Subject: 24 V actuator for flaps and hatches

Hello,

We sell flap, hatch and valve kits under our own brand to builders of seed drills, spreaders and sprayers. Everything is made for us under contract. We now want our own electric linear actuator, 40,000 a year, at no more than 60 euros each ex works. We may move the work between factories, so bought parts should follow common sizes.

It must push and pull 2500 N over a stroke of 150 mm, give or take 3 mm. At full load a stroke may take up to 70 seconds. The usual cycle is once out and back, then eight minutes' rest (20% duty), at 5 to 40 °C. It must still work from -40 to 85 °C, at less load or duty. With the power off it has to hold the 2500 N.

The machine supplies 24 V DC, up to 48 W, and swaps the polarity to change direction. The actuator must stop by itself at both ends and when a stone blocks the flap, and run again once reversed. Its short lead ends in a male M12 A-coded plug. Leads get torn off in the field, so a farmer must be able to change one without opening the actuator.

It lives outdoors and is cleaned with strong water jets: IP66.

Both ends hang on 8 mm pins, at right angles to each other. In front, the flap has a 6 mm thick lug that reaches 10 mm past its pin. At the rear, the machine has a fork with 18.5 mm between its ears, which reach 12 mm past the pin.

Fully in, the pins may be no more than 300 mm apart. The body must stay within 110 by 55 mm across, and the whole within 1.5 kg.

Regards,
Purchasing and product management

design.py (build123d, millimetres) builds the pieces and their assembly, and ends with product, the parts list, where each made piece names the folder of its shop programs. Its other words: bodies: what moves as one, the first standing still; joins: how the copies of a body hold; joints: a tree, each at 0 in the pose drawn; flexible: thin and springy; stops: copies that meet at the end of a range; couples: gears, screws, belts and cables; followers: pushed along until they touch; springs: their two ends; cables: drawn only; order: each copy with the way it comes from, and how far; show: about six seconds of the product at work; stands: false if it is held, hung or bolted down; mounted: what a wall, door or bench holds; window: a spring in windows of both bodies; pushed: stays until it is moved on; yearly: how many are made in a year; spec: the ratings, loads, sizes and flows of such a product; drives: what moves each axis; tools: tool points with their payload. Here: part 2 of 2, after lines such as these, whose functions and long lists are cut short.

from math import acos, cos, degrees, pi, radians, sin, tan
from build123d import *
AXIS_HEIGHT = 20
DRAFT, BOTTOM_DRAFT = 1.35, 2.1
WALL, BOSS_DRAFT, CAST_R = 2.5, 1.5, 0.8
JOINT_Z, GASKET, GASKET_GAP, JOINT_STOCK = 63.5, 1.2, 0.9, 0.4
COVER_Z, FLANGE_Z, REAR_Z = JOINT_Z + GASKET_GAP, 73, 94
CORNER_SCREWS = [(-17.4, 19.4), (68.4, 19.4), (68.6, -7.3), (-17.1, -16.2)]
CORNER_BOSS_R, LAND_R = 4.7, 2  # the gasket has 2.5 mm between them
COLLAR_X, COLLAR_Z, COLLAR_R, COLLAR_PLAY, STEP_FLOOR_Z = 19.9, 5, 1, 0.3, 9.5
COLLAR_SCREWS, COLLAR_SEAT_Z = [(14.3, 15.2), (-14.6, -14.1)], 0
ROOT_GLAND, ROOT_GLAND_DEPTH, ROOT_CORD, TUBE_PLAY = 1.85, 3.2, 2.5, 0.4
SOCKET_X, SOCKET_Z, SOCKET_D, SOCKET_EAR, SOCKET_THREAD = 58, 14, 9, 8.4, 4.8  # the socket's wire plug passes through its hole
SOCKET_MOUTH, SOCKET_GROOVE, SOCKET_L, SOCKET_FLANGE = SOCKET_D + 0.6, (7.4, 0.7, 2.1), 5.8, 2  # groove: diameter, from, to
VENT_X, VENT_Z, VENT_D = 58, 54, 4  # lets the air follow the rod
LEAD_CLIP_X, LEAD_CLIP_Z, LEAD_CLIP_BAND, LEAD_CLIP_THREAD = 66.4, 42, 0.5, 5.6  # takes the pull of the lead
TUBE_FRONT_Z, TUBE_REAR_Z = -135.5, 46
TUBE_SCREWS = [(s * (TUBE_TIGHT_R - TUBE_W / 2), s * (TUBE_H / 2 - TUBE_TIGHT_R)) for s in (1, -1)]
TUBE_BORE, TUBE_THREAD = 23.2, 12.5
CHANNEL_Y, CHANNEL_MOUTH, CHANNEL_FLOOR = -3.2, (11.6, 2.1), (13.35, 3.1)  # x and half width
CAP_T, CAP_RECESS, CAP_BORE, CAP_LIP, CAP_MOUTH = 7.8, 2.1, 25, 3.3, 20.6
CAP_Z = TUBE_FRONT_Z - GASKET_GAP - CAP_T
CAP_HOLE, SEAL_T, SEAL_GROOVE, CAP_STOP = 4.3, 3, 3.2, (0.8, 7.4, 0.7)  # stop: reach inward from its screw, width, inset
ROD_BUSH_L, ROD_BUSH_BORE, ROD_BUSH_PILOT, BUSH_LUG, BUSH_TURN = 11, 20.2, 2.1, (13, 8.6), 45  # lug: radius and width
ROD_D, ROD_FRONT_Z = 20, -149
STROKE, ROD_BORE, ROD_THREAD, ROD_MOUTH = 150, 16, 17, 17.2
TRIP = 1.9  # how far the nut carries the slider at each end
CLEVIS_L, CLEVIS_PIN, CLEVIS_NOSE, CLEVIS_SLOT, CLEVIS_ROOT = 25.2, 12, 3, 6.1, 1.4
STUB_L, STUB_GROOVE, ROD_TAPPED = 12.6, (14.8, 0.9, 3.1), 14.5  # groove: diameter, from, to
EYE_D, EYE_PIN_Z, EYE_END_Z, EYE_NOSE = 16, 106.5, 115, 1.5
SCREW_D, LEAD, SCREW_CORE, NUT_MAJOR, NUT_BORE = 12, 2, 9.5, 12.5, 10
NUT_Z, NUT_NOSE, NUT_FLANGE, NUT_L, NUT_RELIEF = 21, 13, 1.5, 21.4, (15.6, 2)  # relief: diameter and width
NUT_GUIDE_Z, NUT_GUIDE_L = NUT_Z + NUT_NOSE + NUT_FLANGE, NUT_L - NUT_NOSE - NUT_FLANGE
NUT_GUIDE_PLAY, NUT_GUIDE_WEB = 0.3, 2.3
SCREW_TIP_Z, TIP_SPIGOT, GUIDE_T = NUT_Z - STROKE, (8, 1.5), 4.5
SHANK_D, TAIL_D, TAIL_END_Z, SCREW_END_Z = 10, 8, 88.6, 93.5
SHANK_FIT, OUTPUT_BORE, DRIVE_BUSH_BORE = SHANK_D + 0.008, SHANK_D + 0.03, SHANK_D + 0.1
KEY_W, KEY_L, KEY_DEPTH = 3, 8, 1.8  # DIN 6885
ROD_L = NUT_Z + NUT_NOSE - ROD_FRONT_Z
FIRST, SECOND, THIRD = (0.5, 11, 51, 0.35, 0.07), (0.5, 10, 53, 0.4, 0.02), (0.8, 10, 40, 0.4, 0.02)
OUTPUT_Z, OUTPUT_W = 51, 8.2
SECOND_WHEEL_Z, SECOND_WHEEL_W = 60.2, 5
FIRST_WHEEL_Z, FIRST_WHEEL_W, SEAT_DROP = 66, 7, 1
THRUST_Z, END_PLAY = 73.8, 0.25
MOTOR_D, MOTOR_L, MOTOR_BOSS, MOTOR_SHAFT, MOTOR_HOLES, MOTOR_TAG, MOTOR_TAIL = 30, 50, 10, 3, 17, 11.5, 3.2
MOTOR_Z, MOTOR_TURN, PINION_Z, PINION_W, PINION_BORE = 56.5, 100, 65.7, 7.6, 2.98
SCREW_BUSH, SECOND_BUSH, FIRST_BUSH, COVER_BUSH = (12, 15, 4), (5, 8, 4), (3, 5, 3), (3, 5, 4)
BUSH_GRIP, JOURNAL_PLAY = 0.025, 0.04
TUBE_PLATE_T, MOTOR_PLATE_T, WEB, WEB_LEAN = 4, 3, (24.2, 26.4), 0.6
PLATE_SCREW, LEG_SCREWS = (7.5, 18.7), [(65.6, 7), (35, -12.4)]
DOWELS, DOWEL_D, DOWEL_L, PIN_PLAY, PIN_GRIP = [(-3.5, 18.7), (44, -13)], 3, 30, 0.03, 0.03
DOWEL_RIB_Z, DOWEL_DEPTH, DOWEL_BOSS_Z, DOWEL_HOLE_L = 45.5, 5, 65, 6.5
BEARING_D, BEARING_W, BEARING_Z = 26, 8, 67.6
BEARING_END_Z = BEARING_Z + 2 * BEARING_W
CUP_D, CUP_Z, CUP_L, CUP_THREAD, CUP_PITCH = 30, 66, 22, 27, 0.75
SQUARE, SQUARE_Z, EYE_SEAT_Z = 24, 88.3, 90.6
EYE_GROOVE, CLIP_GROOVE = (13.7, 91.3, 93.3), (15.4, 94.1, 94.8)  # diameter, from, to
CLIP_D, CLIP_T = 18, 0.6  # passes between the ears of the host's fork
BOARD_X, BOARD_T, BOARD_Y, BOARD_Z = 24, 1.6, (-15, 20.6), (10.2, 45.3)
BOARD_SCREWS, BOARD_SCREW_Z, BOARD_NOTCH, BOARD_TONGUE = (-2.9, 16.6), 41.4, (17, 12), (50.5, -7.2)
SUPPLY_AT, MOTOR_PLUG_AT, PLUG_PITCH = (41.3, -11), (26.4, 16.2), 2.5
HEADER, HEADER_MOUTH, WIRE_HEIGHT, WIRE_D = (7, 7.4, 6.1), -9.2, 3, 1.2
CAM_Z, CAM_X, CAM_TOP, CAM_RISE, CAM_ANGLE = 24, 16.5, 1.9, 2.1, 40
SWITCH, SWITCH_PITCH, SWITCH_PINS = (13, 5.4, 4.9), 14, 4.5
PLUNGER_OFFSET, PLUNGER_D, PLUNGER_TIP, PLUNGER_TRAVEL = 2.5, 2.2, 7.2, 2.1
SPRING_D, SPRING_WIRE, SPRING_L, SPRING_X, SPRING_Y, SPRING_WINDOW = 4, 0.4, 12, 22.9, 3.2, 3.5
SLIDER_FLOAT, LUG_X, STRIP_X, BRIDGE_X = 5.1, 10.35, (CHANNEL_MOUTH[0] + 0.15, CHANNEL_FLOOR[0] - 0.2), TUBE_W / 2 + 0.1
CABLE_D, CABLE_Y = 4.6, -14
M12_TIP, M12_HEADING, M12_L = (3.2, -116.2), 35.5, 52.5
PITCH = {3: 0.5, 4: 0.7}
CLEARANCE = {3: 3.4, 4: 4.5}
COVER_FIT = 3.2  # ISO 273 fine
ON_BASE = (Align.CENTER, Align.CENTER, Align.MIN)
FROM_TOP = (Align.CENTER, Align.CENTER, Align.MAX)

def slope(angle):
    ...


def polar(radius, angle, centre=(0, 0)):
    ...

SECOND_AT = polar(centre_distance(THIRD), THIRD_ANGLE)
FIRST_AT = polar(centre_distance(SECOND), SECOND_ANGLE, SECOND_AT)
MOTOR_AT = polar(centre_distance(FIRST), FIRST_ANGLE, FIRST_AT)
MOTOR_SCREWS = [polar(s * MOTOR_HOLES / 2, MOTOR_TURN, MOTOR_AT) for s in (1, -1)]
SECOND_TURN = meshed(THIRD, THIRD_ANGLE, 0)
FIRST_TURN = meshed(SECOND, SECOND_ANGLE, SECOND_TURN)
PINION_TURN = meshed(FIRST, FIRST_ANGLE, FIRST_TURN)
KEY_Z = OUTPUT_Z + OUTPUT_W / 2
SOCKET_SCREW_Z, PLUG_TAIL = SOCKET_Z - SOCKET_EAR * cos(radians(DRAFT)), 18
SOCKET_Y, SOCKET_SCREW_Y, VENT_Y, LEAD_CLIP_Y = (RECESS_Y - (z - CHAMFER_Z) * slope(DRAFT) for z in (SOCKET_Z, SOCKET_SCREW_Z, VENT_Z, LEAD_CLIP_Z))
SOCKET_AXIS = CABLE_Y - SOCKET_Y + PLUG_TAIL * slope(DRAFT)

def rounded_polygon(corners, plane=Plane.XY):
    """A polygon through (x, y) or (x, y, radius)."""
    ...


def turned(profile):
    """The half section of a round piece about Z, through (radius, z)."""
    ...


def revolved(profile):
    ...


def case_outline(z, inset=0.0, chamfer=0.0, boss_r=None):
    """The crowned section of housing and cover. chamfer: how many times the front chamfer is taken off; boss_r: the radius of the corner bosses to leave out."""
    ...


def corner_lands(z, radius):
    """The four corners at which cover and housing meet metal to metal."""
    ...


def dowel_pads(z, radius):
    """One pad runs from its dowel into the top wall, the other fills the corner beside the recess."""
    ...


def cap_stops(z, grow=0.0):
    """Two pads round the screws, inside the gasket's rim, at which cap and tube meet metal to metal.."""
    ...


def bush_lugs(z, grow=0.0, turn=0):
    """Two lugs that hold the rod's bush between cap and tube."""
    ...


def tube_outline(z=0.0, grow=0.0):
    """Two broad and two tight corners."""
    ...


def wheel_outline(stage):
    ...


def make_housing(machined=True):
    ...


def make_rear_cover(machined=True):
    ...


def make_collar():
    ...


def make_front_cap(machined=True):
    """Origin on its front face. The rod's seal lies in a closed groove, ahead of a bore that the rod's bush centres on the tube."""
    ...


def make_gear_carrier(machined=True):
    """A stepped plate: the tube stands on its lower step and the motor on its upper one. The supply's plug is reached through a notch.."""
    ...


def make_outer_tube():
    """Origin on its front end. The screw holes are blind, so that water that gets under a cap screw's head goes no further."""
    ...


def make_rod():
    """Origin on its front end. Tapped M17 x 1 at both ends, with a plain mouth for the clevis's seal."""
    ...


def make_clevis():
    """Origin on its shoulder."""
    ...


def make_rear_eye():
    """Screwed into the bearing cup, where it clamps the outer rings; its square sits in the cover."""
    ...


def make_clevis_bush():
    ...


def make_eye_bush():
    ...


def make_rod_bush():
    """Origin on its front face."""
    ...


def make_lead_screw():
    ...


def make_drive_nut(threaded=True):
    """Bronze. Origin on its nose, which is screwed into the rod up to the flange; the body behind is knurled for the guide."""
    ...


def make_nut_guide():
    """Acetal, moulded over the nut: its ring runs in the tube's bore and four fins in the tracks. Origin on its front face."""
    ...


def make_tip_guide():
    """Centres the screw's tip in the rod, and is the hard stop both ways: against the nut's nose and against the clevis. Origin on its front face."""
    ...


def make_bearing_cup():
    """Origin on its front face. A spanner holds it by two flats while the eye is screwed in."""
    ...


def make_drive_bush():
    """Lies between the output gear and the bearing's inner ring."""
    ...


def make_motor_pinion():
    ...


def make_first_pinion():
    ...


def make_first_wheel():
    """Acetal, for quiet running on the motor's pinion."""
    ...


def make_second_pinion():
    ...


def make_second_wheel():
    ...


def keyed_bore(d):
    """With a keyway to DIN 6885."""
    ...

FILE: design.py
def make_output_gear():
    with BuildPart() as gear:
        extrude(wheel_outline(THIRD), amount=OUTPUT_W)
        extrude(keyed_bore(OUTPUT_BORE), amount=OUTPUT_W, mode=Mode.SUBTRACT)
    return gear.part


# End stops and board

def slider_window():
    """The room under the slider's bridge, which straddles the tube's wall."""
    with BuildPart() as window:
        with BuildSketch(Plane.YZ.offset(BRIDGE_X)):
            with Locations((CHANNEL_Y + 1.2, CAM_Z)):
                Rectangle(40, SPRING_L + 6, align=(Align.MIN, Align.CENTER))
        extrude(amount=-4.5, taper=-3)
    return window.part


def make_slider():
    """A strip in the tube's channel. The nut's guide strikes a lug at each end; the cam then presses a switch."""
    inner, outer = STRIP_X
    rear_z, front_z = NUT_GUIDE_Z + NUT_GUIDE_WEB + 0.05, NUT_GUIDE_Z - STROKE + 2 * TRIP - 0.05
    end_z, half, foot = TUBE_REAR_Z - SLIDER_FLOAT, SPRING_L / 2 + 2.5, CAM_TOP + CAM_RISE / slope(CAM_ANGLE)
    cam = [(outer, -half), (CAM_X, 0.1 - half), (CAM_X, -foot), (CAM_X + CAM_RISE, -CAM_TOP), (CAM_X + CAM_RISE, CAM_TOP), (CAM_X, foot), (CAM_X, half - 0.1), (outer, half)]
    strip = [(inner, -2), (outer, -2.8), (outer, 2.8), (inner, 2)]
    fin = [(outer, -1.25), (CAM_X + CAM_RISE, -1.1), (CAM_X + CAM_RISE, 1.1), (CAM_X, 1.25), (outer, 1.25)]
    with BuildPart() as ridge:
        extrude(rounded_polygon([(x, CAM_Z + z) for x, z in cam], Plane.XZ), amount=10, both=True)
        extrude(rounded_polygon([(x, CHANNEL_Y + y) for x, y in fin]), amount=end_z, dir=(0, 0, 1), mode=Mode.INTERSECT)
    with BuildPart() as slider:
        extrude(rounded_polygon([(x, CHANNEL_Y + y) for x, y in strip], Plane.XY.offset(front_z - 4)), amount=end_z - front_z + 4, dir=(0, 0, 1))
        with BuildSketch(Plane.YZ.offset(inner)):
            with Locations((CHANNEL_Y, rear_z + 1.5), (CHANNEL_Y, front_z - 1.5)):
                Rectangle(3, 3)
        extrude(amount=LUG_X - inner, taper=2)
        add(ridge.part)
        # bridge over the tube's wall, with the spring's two posts and the rib between them
        with BuildSketch(Plane.YZ.offset(BRIDGE_X)):
            with Locations((CHANNEL_Y, CAM_Z)):
                Rectangle(SPRING_Y + 2.3 - CHANNEL_Y, 2 * half - 0.3, align=(Align.MIN, Align.CENTER))
        extrude(amount=CAM_X - BRIDGE_X, taper=2)
        with BuildSketch(Plane.YZ.offset(CAM_X)):
            with Locations(*[(SPRING_Y, CAM_Z + s * (SPRING_L / 2 + 0.95)) for s in (1, -1)]):
                Rectangle(SPRING_D, 2)
        extrude(amount=BOARD_X - 0.3 - CAM_X, taper=0.6)
        with BuildSketch(Plane.YZ.offset(CAM_X)):
            with Locations((SPRING_Y, CAM_Z)):
                Rectangle(1.4, SPRING_L + 1)
        extrude(amount=SPRING_X - SPRING_D / 2 - 0.1 - CAM_X, taper=1)
        add(slider_window(), mode=Mode.SUBTRACT)
    return slider.part


def make_slider_spring():
    with BuildPart() as spring:
        Cylinder(SPRING_D / 2, SPRING_L, align=ON_BASE)
        Hole(SPRING_D / 2 - SPRING_WIRE)
    return spring.part


def board_outline():
    """The board lies with its x along the rod and its y up; its top faces the tube. A notch clears the motor's plug, a tongue carries the supply's header,
    and a window, narrower than the slider's spring, seats its ends and keeps it in."""
    (low, high), (front, rear) = BOARD_Y, BOARD_Z
    corners = [(front, low), (BOARD_TONGUE[0], low), BOARD_TONGUE, (rear, BOARD_TONGUE[1]), (rear, high), (BOARD_NOTCH[0], high), BOARD_NOTCH, (front, BOARD_NOTCH[1])]
    outside = rounded_polygon([(x, y, 1) for x, y in corners])
    with BuildSketch() as shape:
        add(outside)
        with Locations((CAM_Z, SPRING_Y)):
            RectangleRounded(SPRING_L, SPRING_WINDOW, 0.5, mode=Mode.SUBTRACT)
    return shape.sketch


def switch_pins():
    return [(CAM_Z + s * SWITCH_PITCH / 2 + k * SWITCH_PINS, CHANNEL_Y) for s in (-1, 1) for k in (-1, 0, 1)]


def make_board():
    with BuildPart() as board:
        extrude(board_outline(), amount=BOARD_T, dir=(0, 0, 1))
        with BuildSketch():
            with Locations(*[(BOARD_SCREW_Z, y) for y in BOARD_SCREWS]):
                Circle(1.6)
            with Locations(*switch_pins()):
                Circle(0.6)
            with Locations(*[(x, y + s * PLUG_PITCH / 2) for x, y in (SUPPLY_AT, MOTOR_PLUG_AT) for s in (1, -1)]):
                Circle(0.5)
        extrude(amount=BOARD_T, mode=Mode.SUBTRACT)
    return board.part


# Gaskets

def make_housing_gasket():
    """Stands a little proud of the joint, leaves out the four corners, and hangs on the dowels by two ears."""
    down = Pos(0, 0, -JOINT_Z)
    with BuildSketch() as opening:
        add(case_outline(JOINT_Z, WALL + 0.2, 0, CORNER_BOSS_R + 0.6).moved(down))
        add(dowel_pads(0, 3.6), mode=Mode.SUBTRACT)
    with BuildPart() as gasket:
        with BuildSketch():
            add(case_outline(JOINT_Z, -0.35).moved(down))
            add(opening.sketch, mode=Mode.SUBTRACT)
            add(corner_lands(0, LAND_R + 0.2), mode=Mode.SUBTRACT)
            with Locations(*DOWELS):
                Circle(DOWEL_D / 2 + 0.05, mode=Mode.SUBTRACT)
        extrude(amount=GASKET)
    return gasket.part


def make_cap_gasket():
    """Lies round the rod's bush and its lugs, and round the cap's two stops."""
    with BuildPart() as gasket:
        with BuildSketch():
            add(tube_outline(0, 0.6))
            Circle(TUBE_BORE / 2, mode=Mode.SUBTRACT)
            add(bush_lugs(0, 0.5, BUSH_TURN), mode=Mode.SUBTRACT)
            add(cap_stops(0, 0.1), mode=Mode.SUBTRACT)
            with Locations(*TUBE_SCREWS):
                Circle(CAP_HOLE / 2, mode=Mode.SUBTRACT)
        extrude(amount=GASKET)
    return gasket.part


# Bought parts

def make_cheese_screw(d, length):
    """ISO 14580, six-lobe socket."""
    head_r, head, socket = {3: (2.75, 2.4, 1.4), 4: (3.5, 3.1, 1.95)}[d]
    with BuildPart() as screw:
        revolve(turned([(0, -length), (d / 2 - 0.4, -length), (d / 2, 0.4 - length), (d / 2, 0), (head_r, 0), (head_r, head - 0.3, 1), (socket + 0.2, head), (0, head)]), Axis.Z)
        with BuildSketch(Plane.XY.offset(head)):
            Circle(socket)
            with PolarLocations(socket * 1.1, 6):
                Circle(socket * 0.38, mode=Mode.SUBTRACT)
        extrude(amount=-head / 2, mode=Mode.SUBTRACT)
    return screw.part


def make_countersunk_screw(d, length):
    """ISO 10642."""
    r, head_r = d / 2, 1.12 * d
    with BuildPart() as screw:
        revolve(turned([(0, -length), (r - 0.4, -length), (r, 0.4 - length), (r, r - head_r), (head_r, 0), (0, 0)]), Axis.Z)
        with BuildSketch():
            RegularPolygon({3: 1, 4: 1.25}[d], 6, major_radius=False)
        extrude(amount=-0.45 * d, mode=Mode.SUBTRACT)
    return screw.part


def make_bearing_nut():
    """Thin nut, M8 x 1."""
    with BuildPart() as nut:
        with BuildSketch():
            RegularPolygon(6.5, 6, major_radius=False)
        extrude(amount=4)
        revolve(turned([(4, 0), (6.5, 0), (7.6, 0.8), (7.6, 3.2), (6.5, 4), (4, 4)]), Axis.Z, mode=Mode.INTERSECT)
    return nut.part


def make_sintered_bush(bore, outside, length):
    inner, outer = bore / 2, (outside + BUSH_GRIP) / 2
    return revolved([(inner + 0.15, 0), (outer - 0.2, 0), (outer, 0.2), (outer, length - 0.2), (outer - 0.2, length), (inner + 0.15, length), (inner, length - 0.15), (inner, 0.15)])


def make_dowel(d, length):
    return revolved([(0, 0), (0.4 * d, 0), (d / 2, 0.1 * d), (d / 2, length - 0.1 * d), (0.4 * d, length), (0, length)])


def make_key():
    with BuildPart() as key:
        with BuildSketch(Plane.YZ):
            SlotOverall(KEY_L, KEY_W, rotation=90)
        extrude(amount=KEY_W)
    return key.part


def make_inner_ring():
    bore = SHANK_D / 2
    return revolved([(bore + 0.3, 0), (7.4, 0), (7.4, BEARING_W), (bore + 0.3, BEARING_W), (bore, BEARING_W - 0.3), (bore, 0.3)])


def make_outer_ring():
    """With its balls and cage."""
    r, w = BEARING_D / 2, BEARING_W
    return revolved([(7.45, 0.6), (10.8, 0.6), (10.8, 0), (r - 0.3, 0), (r, 0.3), (r, w - 0.3), (r - 0.3, w), (10.8, w), (10.8, w - 0.6), (7.45, w - 0.6)])


def make_o_ring(bore, cord):
    with BuildPart() as ring:
        Torus((bore + cord) / 2, cord / 2)
    return ring.part


def make_tube_seal():
    """An O-ring, 32 x 2.5, as it lies round the tube."""
    path = tube_outline(0, ROOT_GLAND / 2).wire()
    with BuildPart() as seal:
        with BuildSketch(Plane(path @ 0, z_dir=path % 0)):
            Circle(ROOT_CORD / 2)
        sweep(path=path)
    return seal.part


def make_rod_seal():
    r, lip = CAP_BORE / 2 + 0.15, ROD_D / 2 - 0.2
    return revolved([(lip + 0.5, 0), (r - 0.2, 0), (r, 1), (r, SEAL_T), (r - 0.9, SEAL_T), (r - 1.4, 1.4), (lip + 0.9, SEAL_T), (lip + 0.3, SEAL_T), (lip, 2.2), (lip + 0.2, 1.2), (lip, 0.5)])


def make_circlip():
    """One turn of flat wire, without ears."""
    with BuildPart() as clip:
        Cylinder(CLIP_D / 2, CLIP_T, align=ON_BASE)
        Hole(CLIP_GROOVE[0] / 2)
        Box(1.5, CLIP_D, CLIP_T, align=(Align.CENTER, Align.MAX, Align.MIN), mode=Mode.SUBTRACT)
    return clip.part


def make_motor():
    """Origin on its mounting face; at the other end two solder tags, and an open boss in which an anvil meets the shaft while the pinion is pressed on."""
    r, boss, hole = MOTOR_D / 2, MOTOR_BOSS / 2, MOTOR_SHAFT / 2 + 0.02
    with BuildPart() as motor:
        revolve(turned([(hole, 2.5), (boss - 0.4, 2.5), (boss, 2.1), (boss, 0), (r, 0, 1.2), (r, -MOTOR_L, 0.5), (boss, -MOTOR_L), (boss, -MOTOR_L - MOTOR_TAIL, 0.4),
                        (hole, -MOTOR_L - MOTOR_TAIL)]), Axis.Z)
        with PolarLocations(MOTOR_HOLES / 2, 2, MOTOR_TURN):
            Cylinder(1.5, 4, align=FROM_TOP, mode=Mode.SUBTRACT)
        with Locations((-MOTOR_TAG, 0, -MOTOR_L), (MOTOR_TAG, 0, -MOTOR_L)):
            Box(2.8, 0.5, 2.8, align=FROM_TOP)
    return motor.part


def make_motor_shaft():
    return revolved([(0, -MOTOR_L - MOTOR_TAIL), (MOTOR_SHAFT / 2, -MOTOR_L - MOTOR_TAIL), (MOTOR_SHAFT / 2, PINION_Z + PINION_W - MOTOR_Z - 0.3),
                     (MOTOR_SHAFT / 2 - 0.3, PINION_Z + PINION_W - MOTOR_Z), (0, PINION_Z + PINION_W - MOTOR_Z)])


def make_end_switch():
    """Origin on the board, in the middle of its foot."""
    with BuildPart() as switch:
        Box(*SWITCH, align=ON_BASE)
        with Locations((PLUNGER_OFFSET, 0, SWITCH[2])):
            Cylinder(PLUNGER_D / 2 + 0.04, 4.2, align=FROM_TOP, mode=Mode.SUBTRACT)
        with GridLocations(SWITCH_PINS, 1, 3, 1):
            Cylinder(0.5, BOARD_T + 1.2, align=FROM_TOP)
    return switch.part


def make_switch_plunger():
    r, tip = PLUNGER_D / 2, PLUNGER_TIP
    with BuildPart() as plunger:
        with Locations((PLUNGER_OFFSET, 0, tip - r)):
            Sphere(r)
            Cylinder(r, tip - r - 3, align=FROM_TOP)
    return plunger.part


def make_header():
    """Two poles at 2.5 mm, side entry; origin on the board between its pins, mouth toward -X."""
    with BuildPart() as header:
        with Locations((HEADER_MOUTH, 0, 0)):
            Box(*HEADER, align=(Align.MIN, Align.CENTER, Align.MIN))
        with Locations((HEADER_MOUTH, 0, WIRE_HEIGHT)):
            Box(HEADER[0] - 1, 5.9, 4.4, align=(Align.MIN, Align.CENTER, Align.CENTER), mode=Mode.SUBTRACT)
        with Locations((HEADER_MOUTH + 2.5, 0, WIRE_HEIGHT)):
            Box(2, 2.4, HEADER[2], align=ON_BASE, mode=Mode.SUBTRACT)
        with GridLocations(1, PLUG_PITCH, 1, 2):
            with Locations((0, 0, WIRE_HEIGHT + 0.3)):
                Box(0.6, 0.6, WIRE_HEIGHT + BOARD_T + 1.5, align=FROM_TOP)
                Box(-HEADER_MOUTH - HEADER[0], 0.6, 0.6, align=(Align.MAX, Align.CENTER, Align.MAX))
    return header.part


def make_wire_plug():
    """Origin as its header's; a ramp on its back catches in the header's window."""
    top = WIRE_HEIGHT + 2.15
    with BuildPart() as plug:
        with Locations((HEADER_MOUTH, 0, WIRE_HEIGHT)):
            Box(HEADER[0] - 1, 5.8, 4.3, align=(Align.MIN, Align.CENTER, Align.CENTER))
            Box(1.5, HEADER[1], 4.3, align=(Align.MAX, Align.CENTER, Align.CENTER))
        extrude(rounded_polygon([(HEADER_MOUTH + 1.55, top), (HEADER_MOUTH + 3.3, top), (HEADER_MOUTH + 1.55, top + 0.45)], Plane.XZ), amount=1.1, both=True)
    return plug.part


def socket_flange(grow=0.0):
    """Round the socket, with an ear toward the front for its screw."""
    with BuildSketch() as shape:
        Circle(5.6 + grow)
        with Locations((0, SOCKET_EAR / 2)):
            SlotCenterToCenter(SOCKET_EAR, 7.6 + 2 * grow, rotation=90)
    return shape.sketch


def make_socket():
    """Origin under the recess's roof, +Z into the housing. An O-ring seals it, and a screw through its flange holds it."""
    r, (groove, near, far) = SOCKET_D / 2 - 0.05, SOCKET_GROOVE
    with BuildPart() as socket:
        extrude(socket_flange(), amount=-SOCKET_FLANGE)
        revolve(turned([(0, 0), (r, 0), (r, near), (groove / 2, near), (groove / 2, far), (r, far), (r, far + 0.8), (r - 1, far + 1.8), (r - 1, SOCKET_L), (0, SOCKET_L)]), Axis.Z)
        revolve(turned([(0, -SOCKET_FLANGE), (2.6, -SOCKET_FLANGE), (2, 0.6 - SOCKET_FLANGE), (2, 2.9), (2.4, 2.9), (2.4, 4.4), (0, 4.4)]), Axis.Z, mode=Mode.SUBTRACT)
        with Locations(Location((0, SOCKET_EAR, -SOCKET_FLANGE), (180, 0, 0))):
            CounterSinkHole(COVER_FIT / 2, 3.36, SOCKET_FLANGE, 90)
        with Locations((0.8, -1.5, SOCKET_L), (0.8, 1.5, SOCKET_L)):
            Cylinder(0.6, 2, align=ON_BASE)
    return socket.part


def make_vent_membrane():
    with BuildPart() as membrane:
        Cylinder(4, 0.3, align=ON_BASE)
    return membrane.part


def make_plug_head():
    """The lead's flat angle plug, which lies in the recess: two ribs seal, a bead latches in the socket, and its pocket keys it on the socket's flange. Origin as the socket's, +Y toward the front."""
    nose, floor = SOCKET_EAR + 5, -SOCKET_FLANGE
    with BuildPart() as plug:
        for y, width, top, low in ((nose, 15.4, -0.1, -3.6), (-5, 15.4, -0.3, -5.6), (-PLUG_TAIL, 8, SOCKET_AXIS + 2.9, SOCKET_AXIS - 2.9)):
            with BuildSketch(Plane.XZ.offset(-y)):
                with Locations((0, (top + low) / 2)):
                    RectangleRounded(width, top - low, (top - low) * 0.45)
        loft(ruled=True)
        extrude(socket_flange(0.15), amount=floor, mode=Mode.SUBTRACT)
        revolve(turned([(0, floor), (1.9, floor), (1.9, 0.2), (2.2, 0.6), (1.9, 1), (1.9, 1.4), (2.2, 1.8), (1.9, 2.2), (1.9, 2.95), (2.35, 2.95), (2.35, 3.2), (1.7, 4.2), (0, 4.2)]), Axis.Z)
    return plug.part


def make_lead_clip():
    """A P-clip; origin on the recess's roof at its screw, +Z away from the housing."""
    band, r, reach = LEAD_CLIP_BAND, CABLE_D / 2 - 0.05, LEAD_CLIP_X - SOCKET_X
    with BuildPart() as clip:
        with BuildSketch(Plane.XZ):
            with Locations((-reach, r + band)):
                Circle(r + band)
            with Locations((-reach, 0)):
                Rectangle(reach + 3.2, 2 * band, align=(Align.MIN, Align.MIN))
            with Locations((-reach, r + band)):
                Circle(r, mode=Mode.SUBTRACT)
        extrude(amount=4, both=True)
        Cylinder(CLEARANCE[3] / 2, 2 * band, align=ON_BASE, mode=Mode.SUBTRACT)
    return clip.part


def make_m12_body():
    """Overmoulded M12 x 1 plug, A-coded, to IEC 61076-2-101; origin on its mouth."""
    with BuildPart() as body:
        revolve(turned([(0, 9), (4.2, 9), (4.2, 0), (5.2, 0), (5.5, 0.4), (5.5, 3), (5, 3), (5, 15), (7.5, 15, 0.5), (7.5, 17.5), (5.4, 41), (4.5, M12_L, 1.5), (0, M12_L)]), Axis.Z)
        for k, z in enumerate((39.8, 42.2, 44.6, 47, 49.4)):
            with BuildSketch(Plane.XY.offset(z)):
                Circle(7)
                Circle(3.4, mode=Mode.SUBTRACT)
                Rectangle(16, 1.6, rotation=45 + 90 * k, mode=Mode.SUBTRACT)
            extrude(amount=1, mode=Mode.SUBTRACT)
        with Locations((0, 4, 1)):
            Cylinder(0.7, 8, align=ON_BASE)
        with PolarLocations(2.5, 4, 45):
            with Locations((0, 0, 2)):
                Cylinder(0.5, 7, align=ON_BASE)
    return body.part


def make_m12_nut():
    crests = [p for k in range(7) for p in ((5.45, 3.2 + k), (6, 3.65 + k), (6, 3.75 + k))]  # the M12 x 1 thread as rings
    with BuildPart() as nut:
        revolve(turned([(5, 3), (5.45, 3), *crests, (5.45, 10.2), (5.45, 10.6), (7, 10.6), (7.5, 11.1), (7.5, 14.6), (7.1, 15), (5, 15)]), Axis.Z)
        with BuildSketch(Plane.XY.offset(10.6)):
            with PolarLocations(7.6, 40):
                Rectangle(0.6, 0.6, rotation=45)
        extrude(amount=4.4, mode=Mode.SUBTRACT)
    return nut.part


# Places

FRAME = Location(Plane(origin=(0, 0, AXIS_HEIGHT), x_dir=(0, 1, 0), z_dir=(1, 0, 0)))
ON_BOARD = FRAME * Pos(BOARD_X + BOARD_T, 0, 0) * Rot(0, -90, 0)
IN_RECESS = FRAME * Pos(SOCKET_X, SOCKET_Y, SOCKET_Z) * Rot(DRAFT - 90, 0, 0)
ON_ROOF = FRAME * Pos(LEAD_CLIP_X, LEAD_CLIP_Y, LEAD_CLIP_Z) * Rot(90 + DRAFT, 0, 0)
ON_FLOOR = Location(Plane(origin=(*M12_TIP, 7.6), x_dir=(0, 0, 1), z_dir=(*polar(1, M12_HEADING), 0)))
FORWARD, OUTWARD = Rot(180, 0, 0), Rot(0, 90, 0)


def at(x, y, z, turn=0):
    return FRAME * Pos(x, y, z) * Rot(0, 0, turn)


def spot(x, y, z):
    """A point of the actuator's frame, in the product's."""
    return [z, x, y + AXIS_HEIGHT]


if __name__ == "__main__":
    cover_screw, m3_screw, short_screw, cap_screw = make_cheese_screw(3, 16), make_cheese_screw(3, 10), make_cheese_screw(3, 6), make_cheese_screw(4, 16)
    tube_screw, leg_screw = make_countersunk_screw(4, 12), make_cheese_screw(3, 20)
    inner_ring, outer_ring, dowel, cover_bush = make_inner_ring(), make_outer_ring(), make_dowel(DOWEL_D, DOWEL_L), make_sintered_bush(*COVER_BUSH)
    clevis_bush, eye_bush, switch, plunger = make_clevis_bush(), make_eye_bush(), make_end_switch(), make_switch_plunger()
    switch_places = [ON_BOARD * Location((CAM_Z + s * SWITCH_PITCH / 2, CHANNEL_Y, BOARD_T), 90 + 90 * s) for s in (-1, 1)]
    header, wire_plug = make_header(), make_wire_plug()
    header_places = [ON_BOARD * Location((*place, BOARD_T), turn) for place, turn in ((SUPPLY_AT, 180), (MOTOR_PLUG_AT, 0))]
    squeeze = (GASKET - GASKET_GAP) / 2
    assembly = Compound(children=[
        FRAME * make_housing(),  # Housing-1
        *[at(x, y, DOWEL_RIB_Z - DOWEL_DEPTH) * dowel for x, y in DOWELS],  # Dowel
        FRAME * make_rear_cover(),  # Rear cover-1
        *[at(x, y, THRUST_Z) * cover_bush for x, y in (SECOND_AT, FIRST_AT)],  # Cover bush
        at(0, 0, JOINT_Z - squeeze) * make_housing_gasket(),  # Housing gasket-1
        *[at(x, y, FLANGE_Z) * cover_screw for x, y in CORNER_SCREWS],  # Cover screw
        FRAME * make_collar(),  # Collar-1
        *[at(x, y, COLLAR_SEAT_Z) * FORWARD * m3_screw for x, y in COLLAR_SCREWS],  # Collar screw
        at(0, 0, COLLAR_Z + ROOT_GLAND_DEPTH / 2) * make_tube_seal(),  # Tube seal-1
        at(0, 0, TUBE_FRONT_Z) * make_outer_tube(),  # Outer tube-1
        at(0, 0, CAP_Z + CAP_T - squeeze) * make_cap_gasket(),  # Cap gasket-1
        at(0, 0, CAP_Z) * make_front_cap(),  # Front cap-1
        *[at(x, y, CAP_Z + CAP_RECESS) * FORWARD * cap_screw for x, y in TUBE_SCREWS],  # Cap screw
        at(0, 0, CAP_Z + CAP_LIP) * make_rod_seal(),  # Rod seal-1
        at(0, 0, TUBE_FRONT_Z - ROD_BUSH_PILOT, BUSH_TURN) * make_rod_bush(),  # Rod bush-1
        at(0, 0, ROD_FRONT_Z) * make_rod(),  # Rod-1
        at(0, 0, ROD_FRONT_Z) * make_clevis(),  # Clevis-1
        at(0, 0, ROD_FRONT_Z + sum(STUB_GROOVE[1:]) / 2) * make_o_ring(14.5, 1.5),  # Clevis seal-1
        *[at(s * ROD_D / 2, 0, ROD_FRONT_Z - CLEVIS_PIN) * Rot(0, 90 * s, 0) * clevis_bush for s in (1, -1)],  # Clevis bush
        at(0, 0, NUT_Z) * make_drive_nut(),  # Drive nut-1
        at(0, 0, NUT_GUIDE_Z) * make_nut_guide(),  # Nut guide-1
        FRAME * make_lead_screw(),  # Lead screw-1
        at(0, 0, SCREW_TIP_Z - GUIDE_T) * make_tip_guide(),  # Tip guide-1
        at(0, 0, SCREW_TIP_Z - GUIDE_T) * FORWARD * make_countersunk_screw(4, 10),  # Guide screw, thread lock-1
        at(SHANK_D / 2 - KEY_DEPTH, 0, KEY_Z) * make_key(),  # Key-1
        at(0, 0, OUTPUT_Z) * make_output_gear(),  # Output gear-1
        at(0, 0, OUTPUT_Z + OUTPUT_W) * make_drive_bush(),  # Drive bush-1
        *[at(0, 0, BEARING_Z + k * BEARING_W) * inner_ring for k in range(2)],  # Bearing inner ring
        *[at(0, 0, BEARING_Z + k * BEARING_W) * outer_ring for k in range(2)],  # Bearing outer ring
        at(0, 0, BEARING_END_Z) * make_bearing_nut(),  # Bearing nut, thread lock-1
        at(0, 0, CUP_Z) * make_bearing_cup(),  # Bearing cup-1
        FRAME * make_rear_eye(),  # Rear eye-1
        at(0, 0, sum(EYE_GROOVE[1:]) / 2) * make_o_ring(13.5, 1.5),  # Eye seal-1
        at(0, 0, CLIP_GROOVE[2] - CLIP_T - 0.05) * make_circlip(),  # Circlip-1
        *[at(0, s * EYE_D / 2, EYE_PIN_Z) * Rot(-90 * s, 0, 0) * eye_bush for s in (1, -1)],  # Eye bush
        FRAME * make_gear_carrier(),  # Gear carrier-1

        at(*PLATE_SCREW, TUBE_REAR_Z + TUBE_PLATE_T) * m3_screw,  # Carrier screw-1
        *[at(x, y, MOTOR_Z + MOTOR_PLATE_T) * leg_screw for x, y in LEG_SCREWS],  # Carrier leg screw
        *[at(x, y, TUBE_REAR_Z + TUBE_PLATE_T) * tube_screw for x, y in TUBE_SCREWS],  # Tube screw, thread lock
        at(0, 0, TUBE_REAR_Z) * make_sintered_bush(*SCREW_BUSH),  # Screw bush-1
        at(*SECOND_AT, TUBE_REAR_Z) * make_sintered_bush(*SECOND_BUSH),  # Second gear bush-1
        at(*FIRST_AT, MOTOR_Z) * make_sintered_bush(*FIRST_BUSH),  # First gear bush-1
        at(*SECOND_AT, 0, SECOND_TURN) * make_second_pinion(),  # Second pinion-1
        at(*SECOND_AT, SECOND_WHEEL_Z, SECOND_TURN) * make_second_wheel(),  # Second wheel-1
        at(*FIRST_AT, 0, FIRST_TURN) * make_first_pinion(),  # First pinion-1
        at(*FIRST_AT, FIRST_WHEEL_Z, FIRST_TURN) * make_first_wheel(),  # First wheel-1
        at(*MOTOR_AT, PINION_Z, PINION_TURN) * make_motor_pinion(),  # Motor pinion-1
        at(*MOTOR_AT, MOTOR_Z) * make_motor(),  # Motor-1
        at(*MOTOR_AT, MOTOR_Z) * make_motor_shaft(),  # Motor shaft-1
        *[at(x, y, MOTOR_Z + MOTOR_PLATE_T) * short_screw for x, y in MOTOR_SCREWS],  # Motor screw
        at(*MOTOR_AT, MOTOR_Z - MOTOR_L - 1.8) * make_o_ring(10, 1.5),  # Damping ring-1
        FRAME * make_slider(),  # Slider-1
        at(SPRING_X, SPRING_Y, CAM_Z - SPRING_L / 2) * make_slider_spring(),  # Slider spring-1
        ON_BOARD * make_board(),  # Board-1
        *[place * switch for place in switch_places],  # End switch
        *[place * plunger for place in switch_places],  # Switch plunger
        *[place * header for place in header_places],  # Board header
        *[place * wire_plug for place in header_places],  # Wire plug
        *[at(BOARD_X + BOARD_T, y, BOARD_SCREW_Z) * OUTWARD * short_screw for y in BOARD_SCREWS],  # Board screw
        at(VENT_X, VENT_Y + WALL, VENT_Z) * Rot(DRAFT - 90, 0, 0) * make_vent_membrane(),  # Vent membrane-1
        IN_RECESS * make_socket(),  # Socket-1
        IN_RECESS * Pos(0, 0, sum(SOCKET_GROOVE[1:]) / 2) * make_o_ring(7, 1),  # Socket seal-1
        IN_RECESS * Pos(0, SOCKET_EAR, -SOCKET_FLANGE) * FORWARD * make_countersunk_screw(3, 6),  # Socket screw-1
        IN_RECESS * make_plug_head(),  # Plug head-1
        ON_ROOF * make_lead_clip(),  # Lead clip-1
        ON_ROOF * Pos(0, 0, 2 * LEAD_CLIP_BAND) * short_screw,  # Lead clip screw-1
        ON_FLOOR * make_m12_body(),  # M12 plug-1
        ON_FLOOR * make_m12_nut(),  # M12 plug nut-1
    ])

REARWARD, AHEAD, UP, DOWN, ACROSS, BACK = [1, 0, 0], [-1, 0, 0], [0, 0, 1], [0, 0, -1], [0, 1, 0], [0, -1, 0]
COATED, PLATED, BLACK = "#3b3936 paint", "zinc steel", "black plastic"
FROM_BELOW = [-slope(DRAFT), 0, -1]
# The bearings stand face to face, one for push and one for pull; each has a static axial rating of about 7900 N
BEARING = "angular contact ball bearing 7000 A, universal matching, 10 x 26 x 8"
MOTOR = "brushed DC motor 24 V 30 W at 20% duty, 30 x 50, 7300 rpm, 0.04 N m, ball bearing, open rear boss, thermal cut-out"
END_SWITCH = "sealed snap-action limit switch 2 A 30 V DC, -40 to 105 C, gold contacts, slide plunger"
M12_PLUG = "M12 x 1 male plug, A-coded, 4 pins, 4 A, overmoulded"


def thread(male, d, pitch, start, end):
    return {"male": male, "d": d, "pitch": pitch, "from": list(start), "to": list(end)}


def made(name, material, finish, *threads):
    return {name: {"folder": name.lower().replace(" ", "_"), "material": material, "finish": finish, **({"threads": list(threads)} if threads else {})}}


def cheese(d, length, outside=False):
    grade, material, finish = ("A2-70", "stainless steel 304", "stainless steel") if outside else ("8.8", "steel", PLATED)
    return {"bought": f"ISO 14580 six-lobe screw M{d}x{length} {grade}, thread lock patch", "material": material, "finish": finish, "threads": [thread(True, d, PITCH[d], (0, 0, 0), (0, 0, -length))]}


def sintered(size):
    return {"bought": "oil-filled sintered bronze bush {} x {} x {}".format(*size), "material": "sintered bronze", "finish": "bronze"}


def put(*copies, way=None, travel=None, **more):
    return {"put": list(copies), **({"from": way, "travel": travel} if way else {}), **more}


def copies(name, count):
    return [f"{name}-{k + 1}" for k in range(count)]


def lead(colour, d, *points):
    return {"d": d, "finish": colour, "through": [["frame", at, way] for at, way in points]}


def core(colour, header, facing, pole, *points):
    """A wire inside the housing, from a plug on the board; points and directions in the actuator's frame."""
    start = ((BOARD_X - WIRE_HEIGHT, header[1] + pole * PLUG_PITCH / 2, header[0] + facing * (1.5 - HEADER_MOUTH)), (0, 0, facing))
    return lead(f"{colour} plastic", WIRE_D, *((spot(*at), [way[2], way[0], way[1]]) for at, way in (start, *points)))


MOTOR_TAGS = [(MOTOR_AT[0] + s * MOTOR_TAG, MOTOR_AT[1] + 0.25, MOTOR_Z - MOTOR_L - 1.8) for s in (-1, 1)]
SOCKET_TAGS = [(SOCKET_X + 0.8, SOCKET_Y + SOCKET_L + 2, SOCKET_Z + 0.2 + s * 1.5) for s in (-1, 1)]
CARRIER_BUSHES = ["Screw bush-1", "Second gear bush-1", "First gear bush-1"]
M12_TAIL = [*polar(M12_L, M12_HEADING, M12_TIP), 7.6]

product = {
    "name": "Electric linear actuator",
    "yearly": 40000,
    "pieces": {
        **made("Housing", "aluminium A380", COATED),
        **made("Rear cover", "aluminium A380", COATED),
        **made("Collar", "aluminium A380", COATED),
        **made("Front cap", "aluminium A380", COATED),
        **made("Gear carrier", "aluminium A380", "aluminium"),
        **made("Outer tube", "aluminium 6063-T6", "anodised aluminium"),
        # Both gaskets are rubber-bound cork
        **made("Housing gasket", "cork", "#a8834f cork"),
        **made("Cap gasket", "cork", "#a8834f cork"),
        **made("Rod", "stainless steel 304", "stainless steel", thread(False, ROD_THREAD, 1, (0, 0, STUB_GROOVE[2]), (0, 0, ROD_TAPPED)),
               thread(False, ROD_THREAD, 1, (0, 0, ROD_L), (0, 0, ROD_L - ROD_TAPPED))),
        **made("Clevis", "stainless steel 303", "stainless steel", thread(True, ROD_THREAD, 1, (0, 0, STUB_GROOVE[2]), (0, 0, STUB_L))),
        **made("Rear eye", "stainless steel 303", "stainless steel", thread(True, CUP_THREAD, CUP_PITCH, (0, 0, BEARING_END_Z), (0, 0, SQUARE_Z))),
        **made("Bearing cup", "free-cutting steel 11SMnPb30", "steel", thread(False, CUP_THREAD, CUP_PITCH, (0, 0, CUP_L), (0, 0, BEARING_END_Z - CUP_Z - 1))),
        # Thread and gears run in a synthetic lithium grease, NLGI 1, without solid lubricants, for -40 to 120 C
        **made("Lead screw", "steel C45", "steel"),
        **made("Drive bush", "free-cutting steel 11SMnPb30", "steel"),
        **made("Drive nut", "phosphor bronze", "bronze", thread(True, ROD_THREAD, 1, (0, 0, 0), (0, 0, NUT_NOSE - NUT_RELIEF[1]))),
        **made("Nut guide", "acetal (POM)", "white plastic"),
        **made("Tip guide", "brass C360", "brass"),
        **made("Rod bush", "acetal (POM)", BLACK),
        **made("Clevis bush", "acetal (POM)", BLACK),
        **made("Eye bush", "acetal (POM)", BLACK),
        **made("Motor pinion", "alloy steel 42CrMo4", "steel"),
        **made("First wheel", "acetal (POM)", "white plastic"),
        **made("First pinion", "alloy steel 42CrMo4", "steel"),
        **made("Second wheel", "sintered steel", "dark steel"),
        **made("Second pinion", "alloy steel 42CrMo4", "steel"),
        **made("Output gear", "sintered steel", "dark steel"),
        **made("Slider", "PA6-GF30", BLACK),
        **made("Slider spring", "stainless steel 304", "stainless steel"),
        **made("Board", "FR4", "green"),
        "Motor": {"bought": MOTOR, "material": "steel", "finish": PLATED, "grams": 165,
                  "threads": [thread(False, 3, PITCH[3], (*p, 0), (*p, -4)) for p in (polar(s * MOTOR_HOLES / 2, MOTOR_TURN) for s in (1, -1))]},
        "Motor shaft": {"bought": MOTOR, "material": "steel", "finish": "steel", "grams": 4},
        "Bearing inner ring": {"bought": BEARING, "material": "bearing steel 100Cr6", "finish": "steel", "grams": 6},
        "Bearing outer ring": {"bought": BEARING, "material": "bearing steel 100Cr6", "finish": "steel", "grams": 13},
        "End switch": {"bought": END_SWITCH, "material": "PBT-GF30", "finish": BLACK, "grams": 0.7},
        "Switch plunger": {"bought": END_SWITCH, "material": "acetal (POM)", "finish": "red plastic", "grams": 0.05},
        "Board header": {"bought": "side-entry header, 2 poles, 2.5 mm pitch, 3 A 250 V (XH type)", "material": "PA6", "finish": "white plastic", "grams": 0.3},
        "Wire plug": {"bought": "keyed crimp plug, 2 poles, 2.5 mm pitch, 3 A 250 V (XH type)", "material": "PA6", "finish": "white plastic", "grams": 0.2},
        "Socket": {"bought": "sealed two-pole panel socket 4 A 30 V, 9 mm, keyed metal flange, with leads", "material": "zinc", "finish": "nickel", "grams": 2.5},
        "Vent membrane": {"bought": "self-adhesive vent membrane on a polyester carrier, 8 mm, IP67", "material": "PET", "finish": "white plastic", "grams": 0.02},
        "Lead clip": {"bought": "stainless P-clip for 4.6 mm cable, band 8 x 0.5", "material": "stainless steel 304", "finish": "stainless steel"},
        # Plug head, cable and M12 plug are bought as one moulded lead
        "Plug head": {"bought": "overmoulded two-pole angle plug 4 A with sealing ribs and latching bead", "material": "TPU", "finish": "black rubber", "grams": 3},
        "M12 plug": {"bought": M12_PLUG, "material": "TPU", "finish": BLACK, "grams": 8},
        "M12 plug nut": {"bought": M12_PLUG, "material": "brass C360", "finish": "nickel", "grams": 5},
        "Cover screw": cheese(3, 16, outside=True), "Collar screw": cheese(3, 10, outside=True), "Cap screw": cheese(4, 16, outside=True),
        "Lead clip screw": cheese(3, 6, outside=True),
        "Carrier screw": cheese(3, 10), "Carrier leg screw": cheese(3, 20), "Motor screw": cheese(3, 6), "Board screw": cheese(3, 6),
        "Tube screw, thread lock": {"bought": "ISO10642 M4x12"},
        "Guide screw, thread lock": {"bought": "ISO10642 M4x10"},
        "Bearing nut, thread lock": {"bought": "ISO4035 M8x1"},
        "Socket screw": {"bought": "ISO 10642 countersunk screw M3x6 A2-70, thread lock patch", "material": "stainless steel 304", "finish": "stainless steel",
                         "threads": [thread(True, 3, PITCH[3], (0, 0, -1.9), (0, 0, -6))]},
        "Dowel": {"bought": "ISO2338 3x30"},
        "Screw bush": sintered(SCREW_BUSH), "Second gear bush": sintered(SECOND_BUSH), "First gear bush": sintered(FIRST_BUSH), "Cover bush": sintered(COVER_BUSH),
        "Key": {"bought": "parallel key DIN 6885 A 3 x 3 x 8", "material": "steel C45", "finish": "steel"},
        "Circlip": {"bought": "spiral retaining ring for a 16 mm shaft, 18 x 0.6, stainless", "material": "stainless spring steel 301", "finish": "stainless steel", "flexible": True},
        "Rod seal": {"bought": "polyurethane rod seal with wiper lip 20 x 25 x 3", "material": "TPU", "finish": "black rubber"},
        "Tube seal": {"bought": "O-ring 32 x 2.5 NBR", "material": "rubber NBR", "finish": "black rubber"},
        "Clevis seal": {"bought": "ORING 14.5x1.5"},
        "Eye seal": {"bought": "ORING 13.5x1.5"},
        "Socket seal": {"bought": "ORING 7x1"},
        "Damping ring": {"bought": "ORING 10x1.5"},
    },
    "bodies": {
        "frame": ["Housing-1"],
        "rod": ["Rod-1", "Clevis-1", "Clevis seal-1", "Clevis bush-1", "Clevis bush-2", "Drive nut-1", "Nut guide-1"],
        "screw": ["Lead screw-1", "Tip guide-1", "Guide screw, thread lock-1", "Key-1", "Output gear-1", "Drive bush-1", *copies("Bearing inner ring", 2), "Bearing nut, thread lock-1"],
        "second gear": ["Second pinion-1", "Second wheel-1"],
        "first gear": ["First pinion-1", "First wheel-1"],
        "rotor": ["Motor shaft-1", "Motor pinion-1"],
        "slider": ["Slider-1"],
        "outer plunger": ["Switch plunger-1"],
        "inner plunger": ["Switch plunger-2"],
    },
    "joins": [
        ["Motor pinion-1", "Motor shaft-1", "press"], ["First wheel-1", "First pinion-1", "press"],
        ["Nut guide-1", "Drive nut-1", "overmould"],
        *[[bush, "Gear carrier-1", "press"] for bush in CARRIER_BUSHES],
        *[[bush, "Rear cover-1", "press"] for bush in copies("Cover bush", 2)],
        *[[dowel, "Housing-1", "press"] for dowel in copies("Dowel", 2)],
        # The spline carries the torque; retaining compound only fills its play and keeps the wheel on
        ["Second wheel-1", "Second pinion-1", "glue"],
        # The threads carry the load, and the glue is thread lock; the clevis is clocked before it sets
        ["Rod-1", "Drive nut-1", "glue"], ["Clevis-1", "Rod-1", "glue"], ["Bearing cup-1", "Rear eye-1", "glue"],
        # Each bush is pressed in until its ring also snaps into the eye's groove
        ["Clevis bush-1", "Clevis-1", "press"], ["Clevis bush-2", "Clevis-1", "press"],
        ["Eye bush-1", "Rear eye-1", "press"], ["Eye bush-2", "Rear eye-1", "press"],
        ["Circlip-1", "Rear eye-1", "snap"], ["Plug head-1", "Socket-1", "snap"], ["Vent membrane-1", "Housing-1", "glue"],
        ["End switch-1", "Board-1", "solder"], ["End switch-2", "Board-1", "solder"],
        ["Board header-1", "Board-1", "solder"], ["Board header-2", "Board-1", "solder"],
        ["Wire plug-1", "Board header-1", "snap"], ["Wire plug-2", "Board header-2", "snap"],
    ],
    "joints": [
        # The rod's range ends with a plunger pressed in 1.5 mm. The switch opens at 0.8 mm, 0.8 mm of stroke before that, and the tip guide's hard stops lie 1 mm (in) and 1.9 mm (out) beyond it
        {"name": "rod", "type": "slide", "on": "frame", "moves": "rod", "at": spot(0, 0, CAP_Z), "axis": AHEAD, "range": [-TRIP, STROKE - TRIP]},
        {"name": "screw", "type": "hinge", "on": "frame", "moves": "screw", "at": spot(0, 0, BEARING_Z + BEARING_W), "axis": REARWARD},
        {"name": "second gear", "type": "hinge", "on": "frame", "moves": "second gear", "at": spot(*SECOND_AT, SECOND_WHEEL_Z), "axis": REARWARD},
        {"name": "first gear", "type": "hinge", "on": "frame", "moves": "first gear", "at": spot(*FIRST_AT, FIRST_WHEEL_Z), "axis": REARWARD},
        {"name": "rotor", "type": "hinge", "on": "frame", "moves": "rotor", "at": spot(*MOTOR_AT, MOTOR_Z), "axis": REARWARD},
        # The slider's range is its room; the nut carries it 1.9 mm each way
        {"name": "slider", "type": "slide", "on": "frame", "moves": "slider", "at": spot(CHANNEL_FLOOR[0], CHANNEL_Y, 0), "axis": AHEAD, "range": [-SLIDER_FLOAT, SLIDER_FLOAT]},
        *[{"name": name, "type": "slide", "on": "frame", "moves": name, "axis": ACROSS, "range": [0, PLUNGER_TRAVEL],
           "at": spot(BOARD_X - SWITCH[2], CHANNEL_Y, CAM_Z + s * (SWITCH_PITCH / 2 - PLUNGER_OFFSET))} for name, s in (("outer plunger", -1), ("inner plunger", 1))],
    ],
    "stops": [{"joint": "slider", "at": -SLIDER_FLOAT, "between": ["Slider-1", "Gear carrier-1"]},
              {"joint": "slider", "at": SLIDER_FLOAT, "between": ["Slider-1", "Outer tube-1"]}],
    # The train is listed from the rod back to the motor, though only the motor can drive it
    "couples": [
        {"follows": "screw", "drive": "rod", "ratio": 360 / LEAD, "between": ["Lead screw-1", "Drive nut-1"]},
        {"follows": "second gear", "drive": "screw", "ratio": -THIRD[2] / THIRD[1], "between": ["Second pinion-1", "Output gear-1"]},
        {"follows": "first gear", "drive": "second gear", "ratio": -SECOND[2] / SECOND[1], "between": ["First pinion-1", "Second wheel-1"]},
        {"follows": "rotor", "drive": "first gear", "ratio": -FIRST[2] / FIRST[1], "between": ["Motor pinion-1", "First wheel-1"]},
    ],
    "followers": [
        {"joint": "slider", "between": ["Slider-1", "Nut guide-1"], "pushed": True},  # its spring recentres it as soon as the nut backs away
        {"joint": "outer plunger", "between": ["Switch plunger-1", "Slider-1"], "toward": -1},
        {"joint": "inner plunger", "between": ["Switch plunger-2", "Slider-1"], "toward": -1},
    ],
    "springs": [{"copy": "Slider spring-1", "from": ["frame", spot(SPRING_X, SPRING_Y, CAM_Z - SPRING_L / 2)],
                 "to": ["slider", spot(SPRING_X, SPRING_Y, CAM_Z + SPRING_L / 2)], "window": True}],
    # 0.04 N m x 98.3 x 0.8 = 3.15 N m at the screw, which at 27% (friction 0.15) gives 2670 N; 7300 rpm / 98.3 x 2 mm = 2.5 mm/s.
    # Full load is for 20% duty at 5 to 40 C: the winding then loses 12 W. The peak is that at 2.9 A, where the board cuts the motor off.
    # No brake is needed: the screw's lead of 3.3 degrees locks itself down to a friction of 0.056, and greased bronze has 0.08 or more.
    "drives": [{"joint": "rod", "by": ["Motor-1", "Motor shaft-1"], "rated": 2500, "peak": 3750, "speed": 2.5}],
    "tools": [{"on": "Clevis-1", "at": spot(0, 0, ROD_FRONT_Z - CLEVIS_PIN), "payload_kg": 255}],
    # One rail: 24 V DC, 2 A at full load, from the host machine, whose fuse and emergency stop cut it; its polarity sets the direction.
    # M12 plug, pins 1 and 3 - lead - plug head - socket - brown and blue cores.
    # Brown - J1.1 - inlet transistor - J2.2 - red core - motor - black core - J2.1 - transistor and shunt - J1.2 - blue. Brown positive extends; the other way, the board's halves change parts.
    # Each end switch, when pressed, takes the gate drive from the transistor of its direction. The transistor holds the current to 2.9 A, and after 0.14 s of that
    # latches off until the supply is cut or reversed. A clamp diode and a capacitor lie across the motor.
    "cables": [
        lead("black rubber", CABLE_D, (spot(SOCKET_X, CABLE_Y, SOCKET_Z + PLUG_TAIL), REARWARD),
             (spot(SOCKET_X, LEAD_CLIP_Y - LEAD_CLIP_BAND - CABLE_D / 2, LEAD_CLIP_Z), REARWARD), (spot(SOCKET_X + 2.5, CABLE_Y - 0.6, FLANGE_Z), REARWARD),
             ([115, 61.5, 3.3], REARWARD), ([157, 44, 2.4], [0.65, -0.76, 0]), ([166.5, 0, 2.4], [-0.28, -0.96, 0]), ([130, -45, 2.4], [-0.79, -0.61, 0]),
             ([77, -73.5, 4.5], [-0.92, -0.39, 0.08]), (M12_TAIL, [*polar(-1, M12_HEADING), 0])),
        core("blue", SUPPLY_AT, 1, 1, ((25.6, -11.2, 57.2), (0.95, -0.3, 0)), ((30.5, -12.7, 52), (0, 0, -1)), ((30.5, -12.7, 9), (0, 0, -1)), ((30.8, -8.4, 3.6), (0.4, 0.85, -0.3)),
             ((37, -5.2, 2.6), (1, 0.05, 0)), ((47, -4.6, 2.4), (1, 0.2, 0)), ((54.5, -0.2, 2.6), (0.8, 0.5, 0.3)), ((58.7, 1.7, 7.6), (0.15, 0.1, 1)), (SOCKET_TAGS[0], (0, -0.9, 0.4))),
        core("brown", SUPPLY_AT, 1, -1, ((25.6, -13.2, 57.2), (0.98, -0.2, 0)), ((30.5, -14.1, 52), (0, 0, -1)), ((30.5, -14.1, 8), (0, 0, -1)), ((30.6, -9.4, 2), (0.35, 0.9, -0.25)),
             ((37, -6.5, 1.2), (1, 0.05, 0)), ((47, -5.8, 1), (1, 0.2, 0)), ((54.2, -0.2, 1), (0.8, 0.6, 0.1)), ((60.1, 2.4, 7.6), (0.15, 0.1, 1)), (SOCKET_TAGS[1], (-0.2, -0.85, 0.5))),
        core("red", MOTOR_PLUG_AT, -1, -1, ((25, 14.8, 9), (0.65, -0.1, -0.75)), ((29.8, 11.6, 5), (0.6, -0.75, -0.25)), (MOTOR_TAGS[0], (0, -1, 0))),
        core("black", MOTOR_PLUG_AT, -1, 1, ((25.5, 17.2, 8.8), (0.7, -0.05, -0.7)), ((34, 16.4, 4.4), (1, -0.05, -0.1)), ((46, 15.6, 4.2), (1, -0.15, 0)),
             ((52.6, 11.6, 4.5), (0.6, -0.8, 0)), (MOTOR_TAGS[1], (0, -1, 0))),
    ],
    "order": [
        {"group": "clevis", "steps": [put("Clevis-1"), put("Clevis seal-1", way=REARWARD, travel=15)]},
        {"group": "nut", "steps": [put("Drive nut-1"), put("Nut guide-1", way=REARWARD, travel=10)]},  # moulded on
        {"group": "spindle", "steps": [
            put("Lead screw-1"),
            put("@nut", way=AHEAD, travel=180, lead=LEAD, at=spot(0, 0, 0)),
            put("Tip guide-1", way=AHEAD, travel=10),
            put("Guide screw, thread lock-1", way=AHEAD, travel=15),
            put("Rod-1", way=AHEAD, travel=175),
            put("@clevis", way=AHEAD, travel=20),
            put("Slider-1", way=ACROSS, travel=15)]},
        {"group": "carrier", "steps": [put("Gear carrier-1"), put(*CARRIER_BUSHES, way=REARWARD, travel=20)]},
        {"group": "board", "steps": [
            put("Board-1"),
            put("End switch-1", "Switch plunger-1", way=BACK, travel=10),
            put("End switch-2", "Switch plunger-2", way=BACK, travel=10),
            put(*copies("Board header", 2), way=BACK, travel=10)]},
        {"group": "motor", "steps": [put("Motor-1", "Motor shaft-1"), put("Motor pinion-1", way=REARWARD, travel=10), put("Damping ring-1", way=AHEAD, travel=10)]},
        {"group": "chassis", "steps": [
            put("Outer tube-1"),
            put("@spindle", way=REARWARD, travel=225),
            put("@carrier", way=REARWARD, travel=60),
            put(*copies("Tube screw, thread lock", 2), way=REARWARD, travel=45),
            put("Key-1", way=ACROSS, travel=10),
            put("Slider spring-1", way=ACROSS, travel=10),
            put("@board", path=[[0, 5.5, 0], [-8, 0, 0], [0, 45, 0]]),
            put(*copies("Board screw", 2), way=ACROSS, travel=50),
            put("@motor", path=[[-28, 0, 0], [0, 50, 0]]),
            put(*copies("Motor screw", 2), way=REARWARD, travel=35),
            put("Wire plug-2", way=AHEAD, travel=10)]},
        {"group": "first gear", "steps": [put("First pinion-1"), put("First wheel-1", way=REARWARD, travel=15)]},
        {"group": "second gear", "steps": [put("Second pinion-1"), put("Second wheel-1", way=REARWARD, travel=20)]},
        {"group": "eye", "steps": [put("Rear eye-1"), put("Eye seal-1", way=REARWARD, travel=25)]},
        {"group": "socket", "steps": [put("Socket-1"), put("Socket seal-1", way=UP, travel=10)]},
        {"group": "cover", "steps": [put("Rear cover-1"), put(*copies("Cover bush", 2), way=AHEAD, travel=20)]},
        {"group": "cap", "steps": [put("Front cap-1"), put("Rod seal-1", way=REARWARD, travel=10)]},
        put("Housing-1"),
        put(*copies("Dowel", 2), way=REARWARD, travel=30),
        # The socket's cores go first through its hole with their plug, and are laid in their channel, the plug over the rim
        put("@socket", way=FROM_BELOW, travel=20),
        put("Socket screw-1", way=FROM_BELOW, travel=20),
        put("Vent membrane-1", path=[[0, 0, 4], [25, 0, 0]]),
        put("@chassis", way=REARWARD, travel=245),
        put("Carrier screw-1", *copies("Carrier leg screw", 2), way=REARWARD, travel=55),
        put("Wire plug-1", way=REARWARD, travel=30),
        put("Tube seal-1", way=AHEAD, travel=190),
        put("Collar-1", way=AHEAD, travel=190),
        put(*copies("Collar screw", 2), way=AHEAD, travel=190),
        put("Output gear-1", way=REARWARD, travel=45),
        put("Drive bush-1", way=REARWARD, travel=40),
        put("@second gear", way=REARWARD, travel=50),
        put("Bearing cup-1", way=REARWARD, travel=30),
        *[put(f"Bearing inner ring-{k}", f"Bearing outer ring-{k}", way=REARWARD, travel=30) for k in (1, 2)],
        put("Bearing nut, thread lock-1", way=REARWARD, travel=15),  # 6 N m, against the flats of the screw's stem
        put("@eye", way=REARWARD, travel=15),  # against the cup's flats
        put("@first gear", way=REARWARD, travel=60),
        put("Housing gasket-1", way=REARWARD, travel=55),
        put("@cover", way=REARWARD, travel=55),
        put(*copies("Cover screw", 4), way=REARWARD, travel=45),
        put("Circlip-1", way=REARWARD, travel=20),
        put("Eye bush-1", way=UP, travel=30),
        put("Eye bush-2", way=DOWN, travel=30),
        put("Rod bush-1", way=AHEAD, travel=50),
        put("Cap gasket-1", way=AHEAD, travel=45),
        put("@cap", way=AHEAD, travel=45),
        put(*copies("Cap screw", 2), way=AHEAD, travel=55),
        put("Clevis bush-1", way=ACROSS, travel=15),
        put("Clevis bush-2", way=BACK, travel=15),
        put("Plug head-1", way=FROM_BELOW, travel=20),
        put("Lead clip-1", way=DOWN, travel=20),
        put("Lead clip screw-1", way=FROM_BELOW, travel=20),
        put("M12 plug-1", "M12 plug nut-1", way=UP, travel=30),
    ],
    "show": [{"move": {"rod": STROKE - 2 * TRIP}, "seconds": 2.2}, {"move": {"rod": STROKE - TRIP}, "seconds": 0.8},
             {"move": {"rod": TRIP}, "seconds": 2.2}, {"move": {"rod": -TRIP}, "seconds": 1.4}],
    "stands": False,
    "mounted": ["Rear eye-1"],  # it swivels on two pins of the host, in the rear eye and the clevis
    "spec": {"grams": 1200, "volts": 24, "watts": 48, "ip": 66, "use": "vehicle, outdoor", "celsius": [-40, 85],
             "loads": [{"on": "Clevis-1", "newtons": 2500, "way": REARWARD}, {"on": "Clevis-1", "newtons": 2500, "way": AHEAD}]},
}
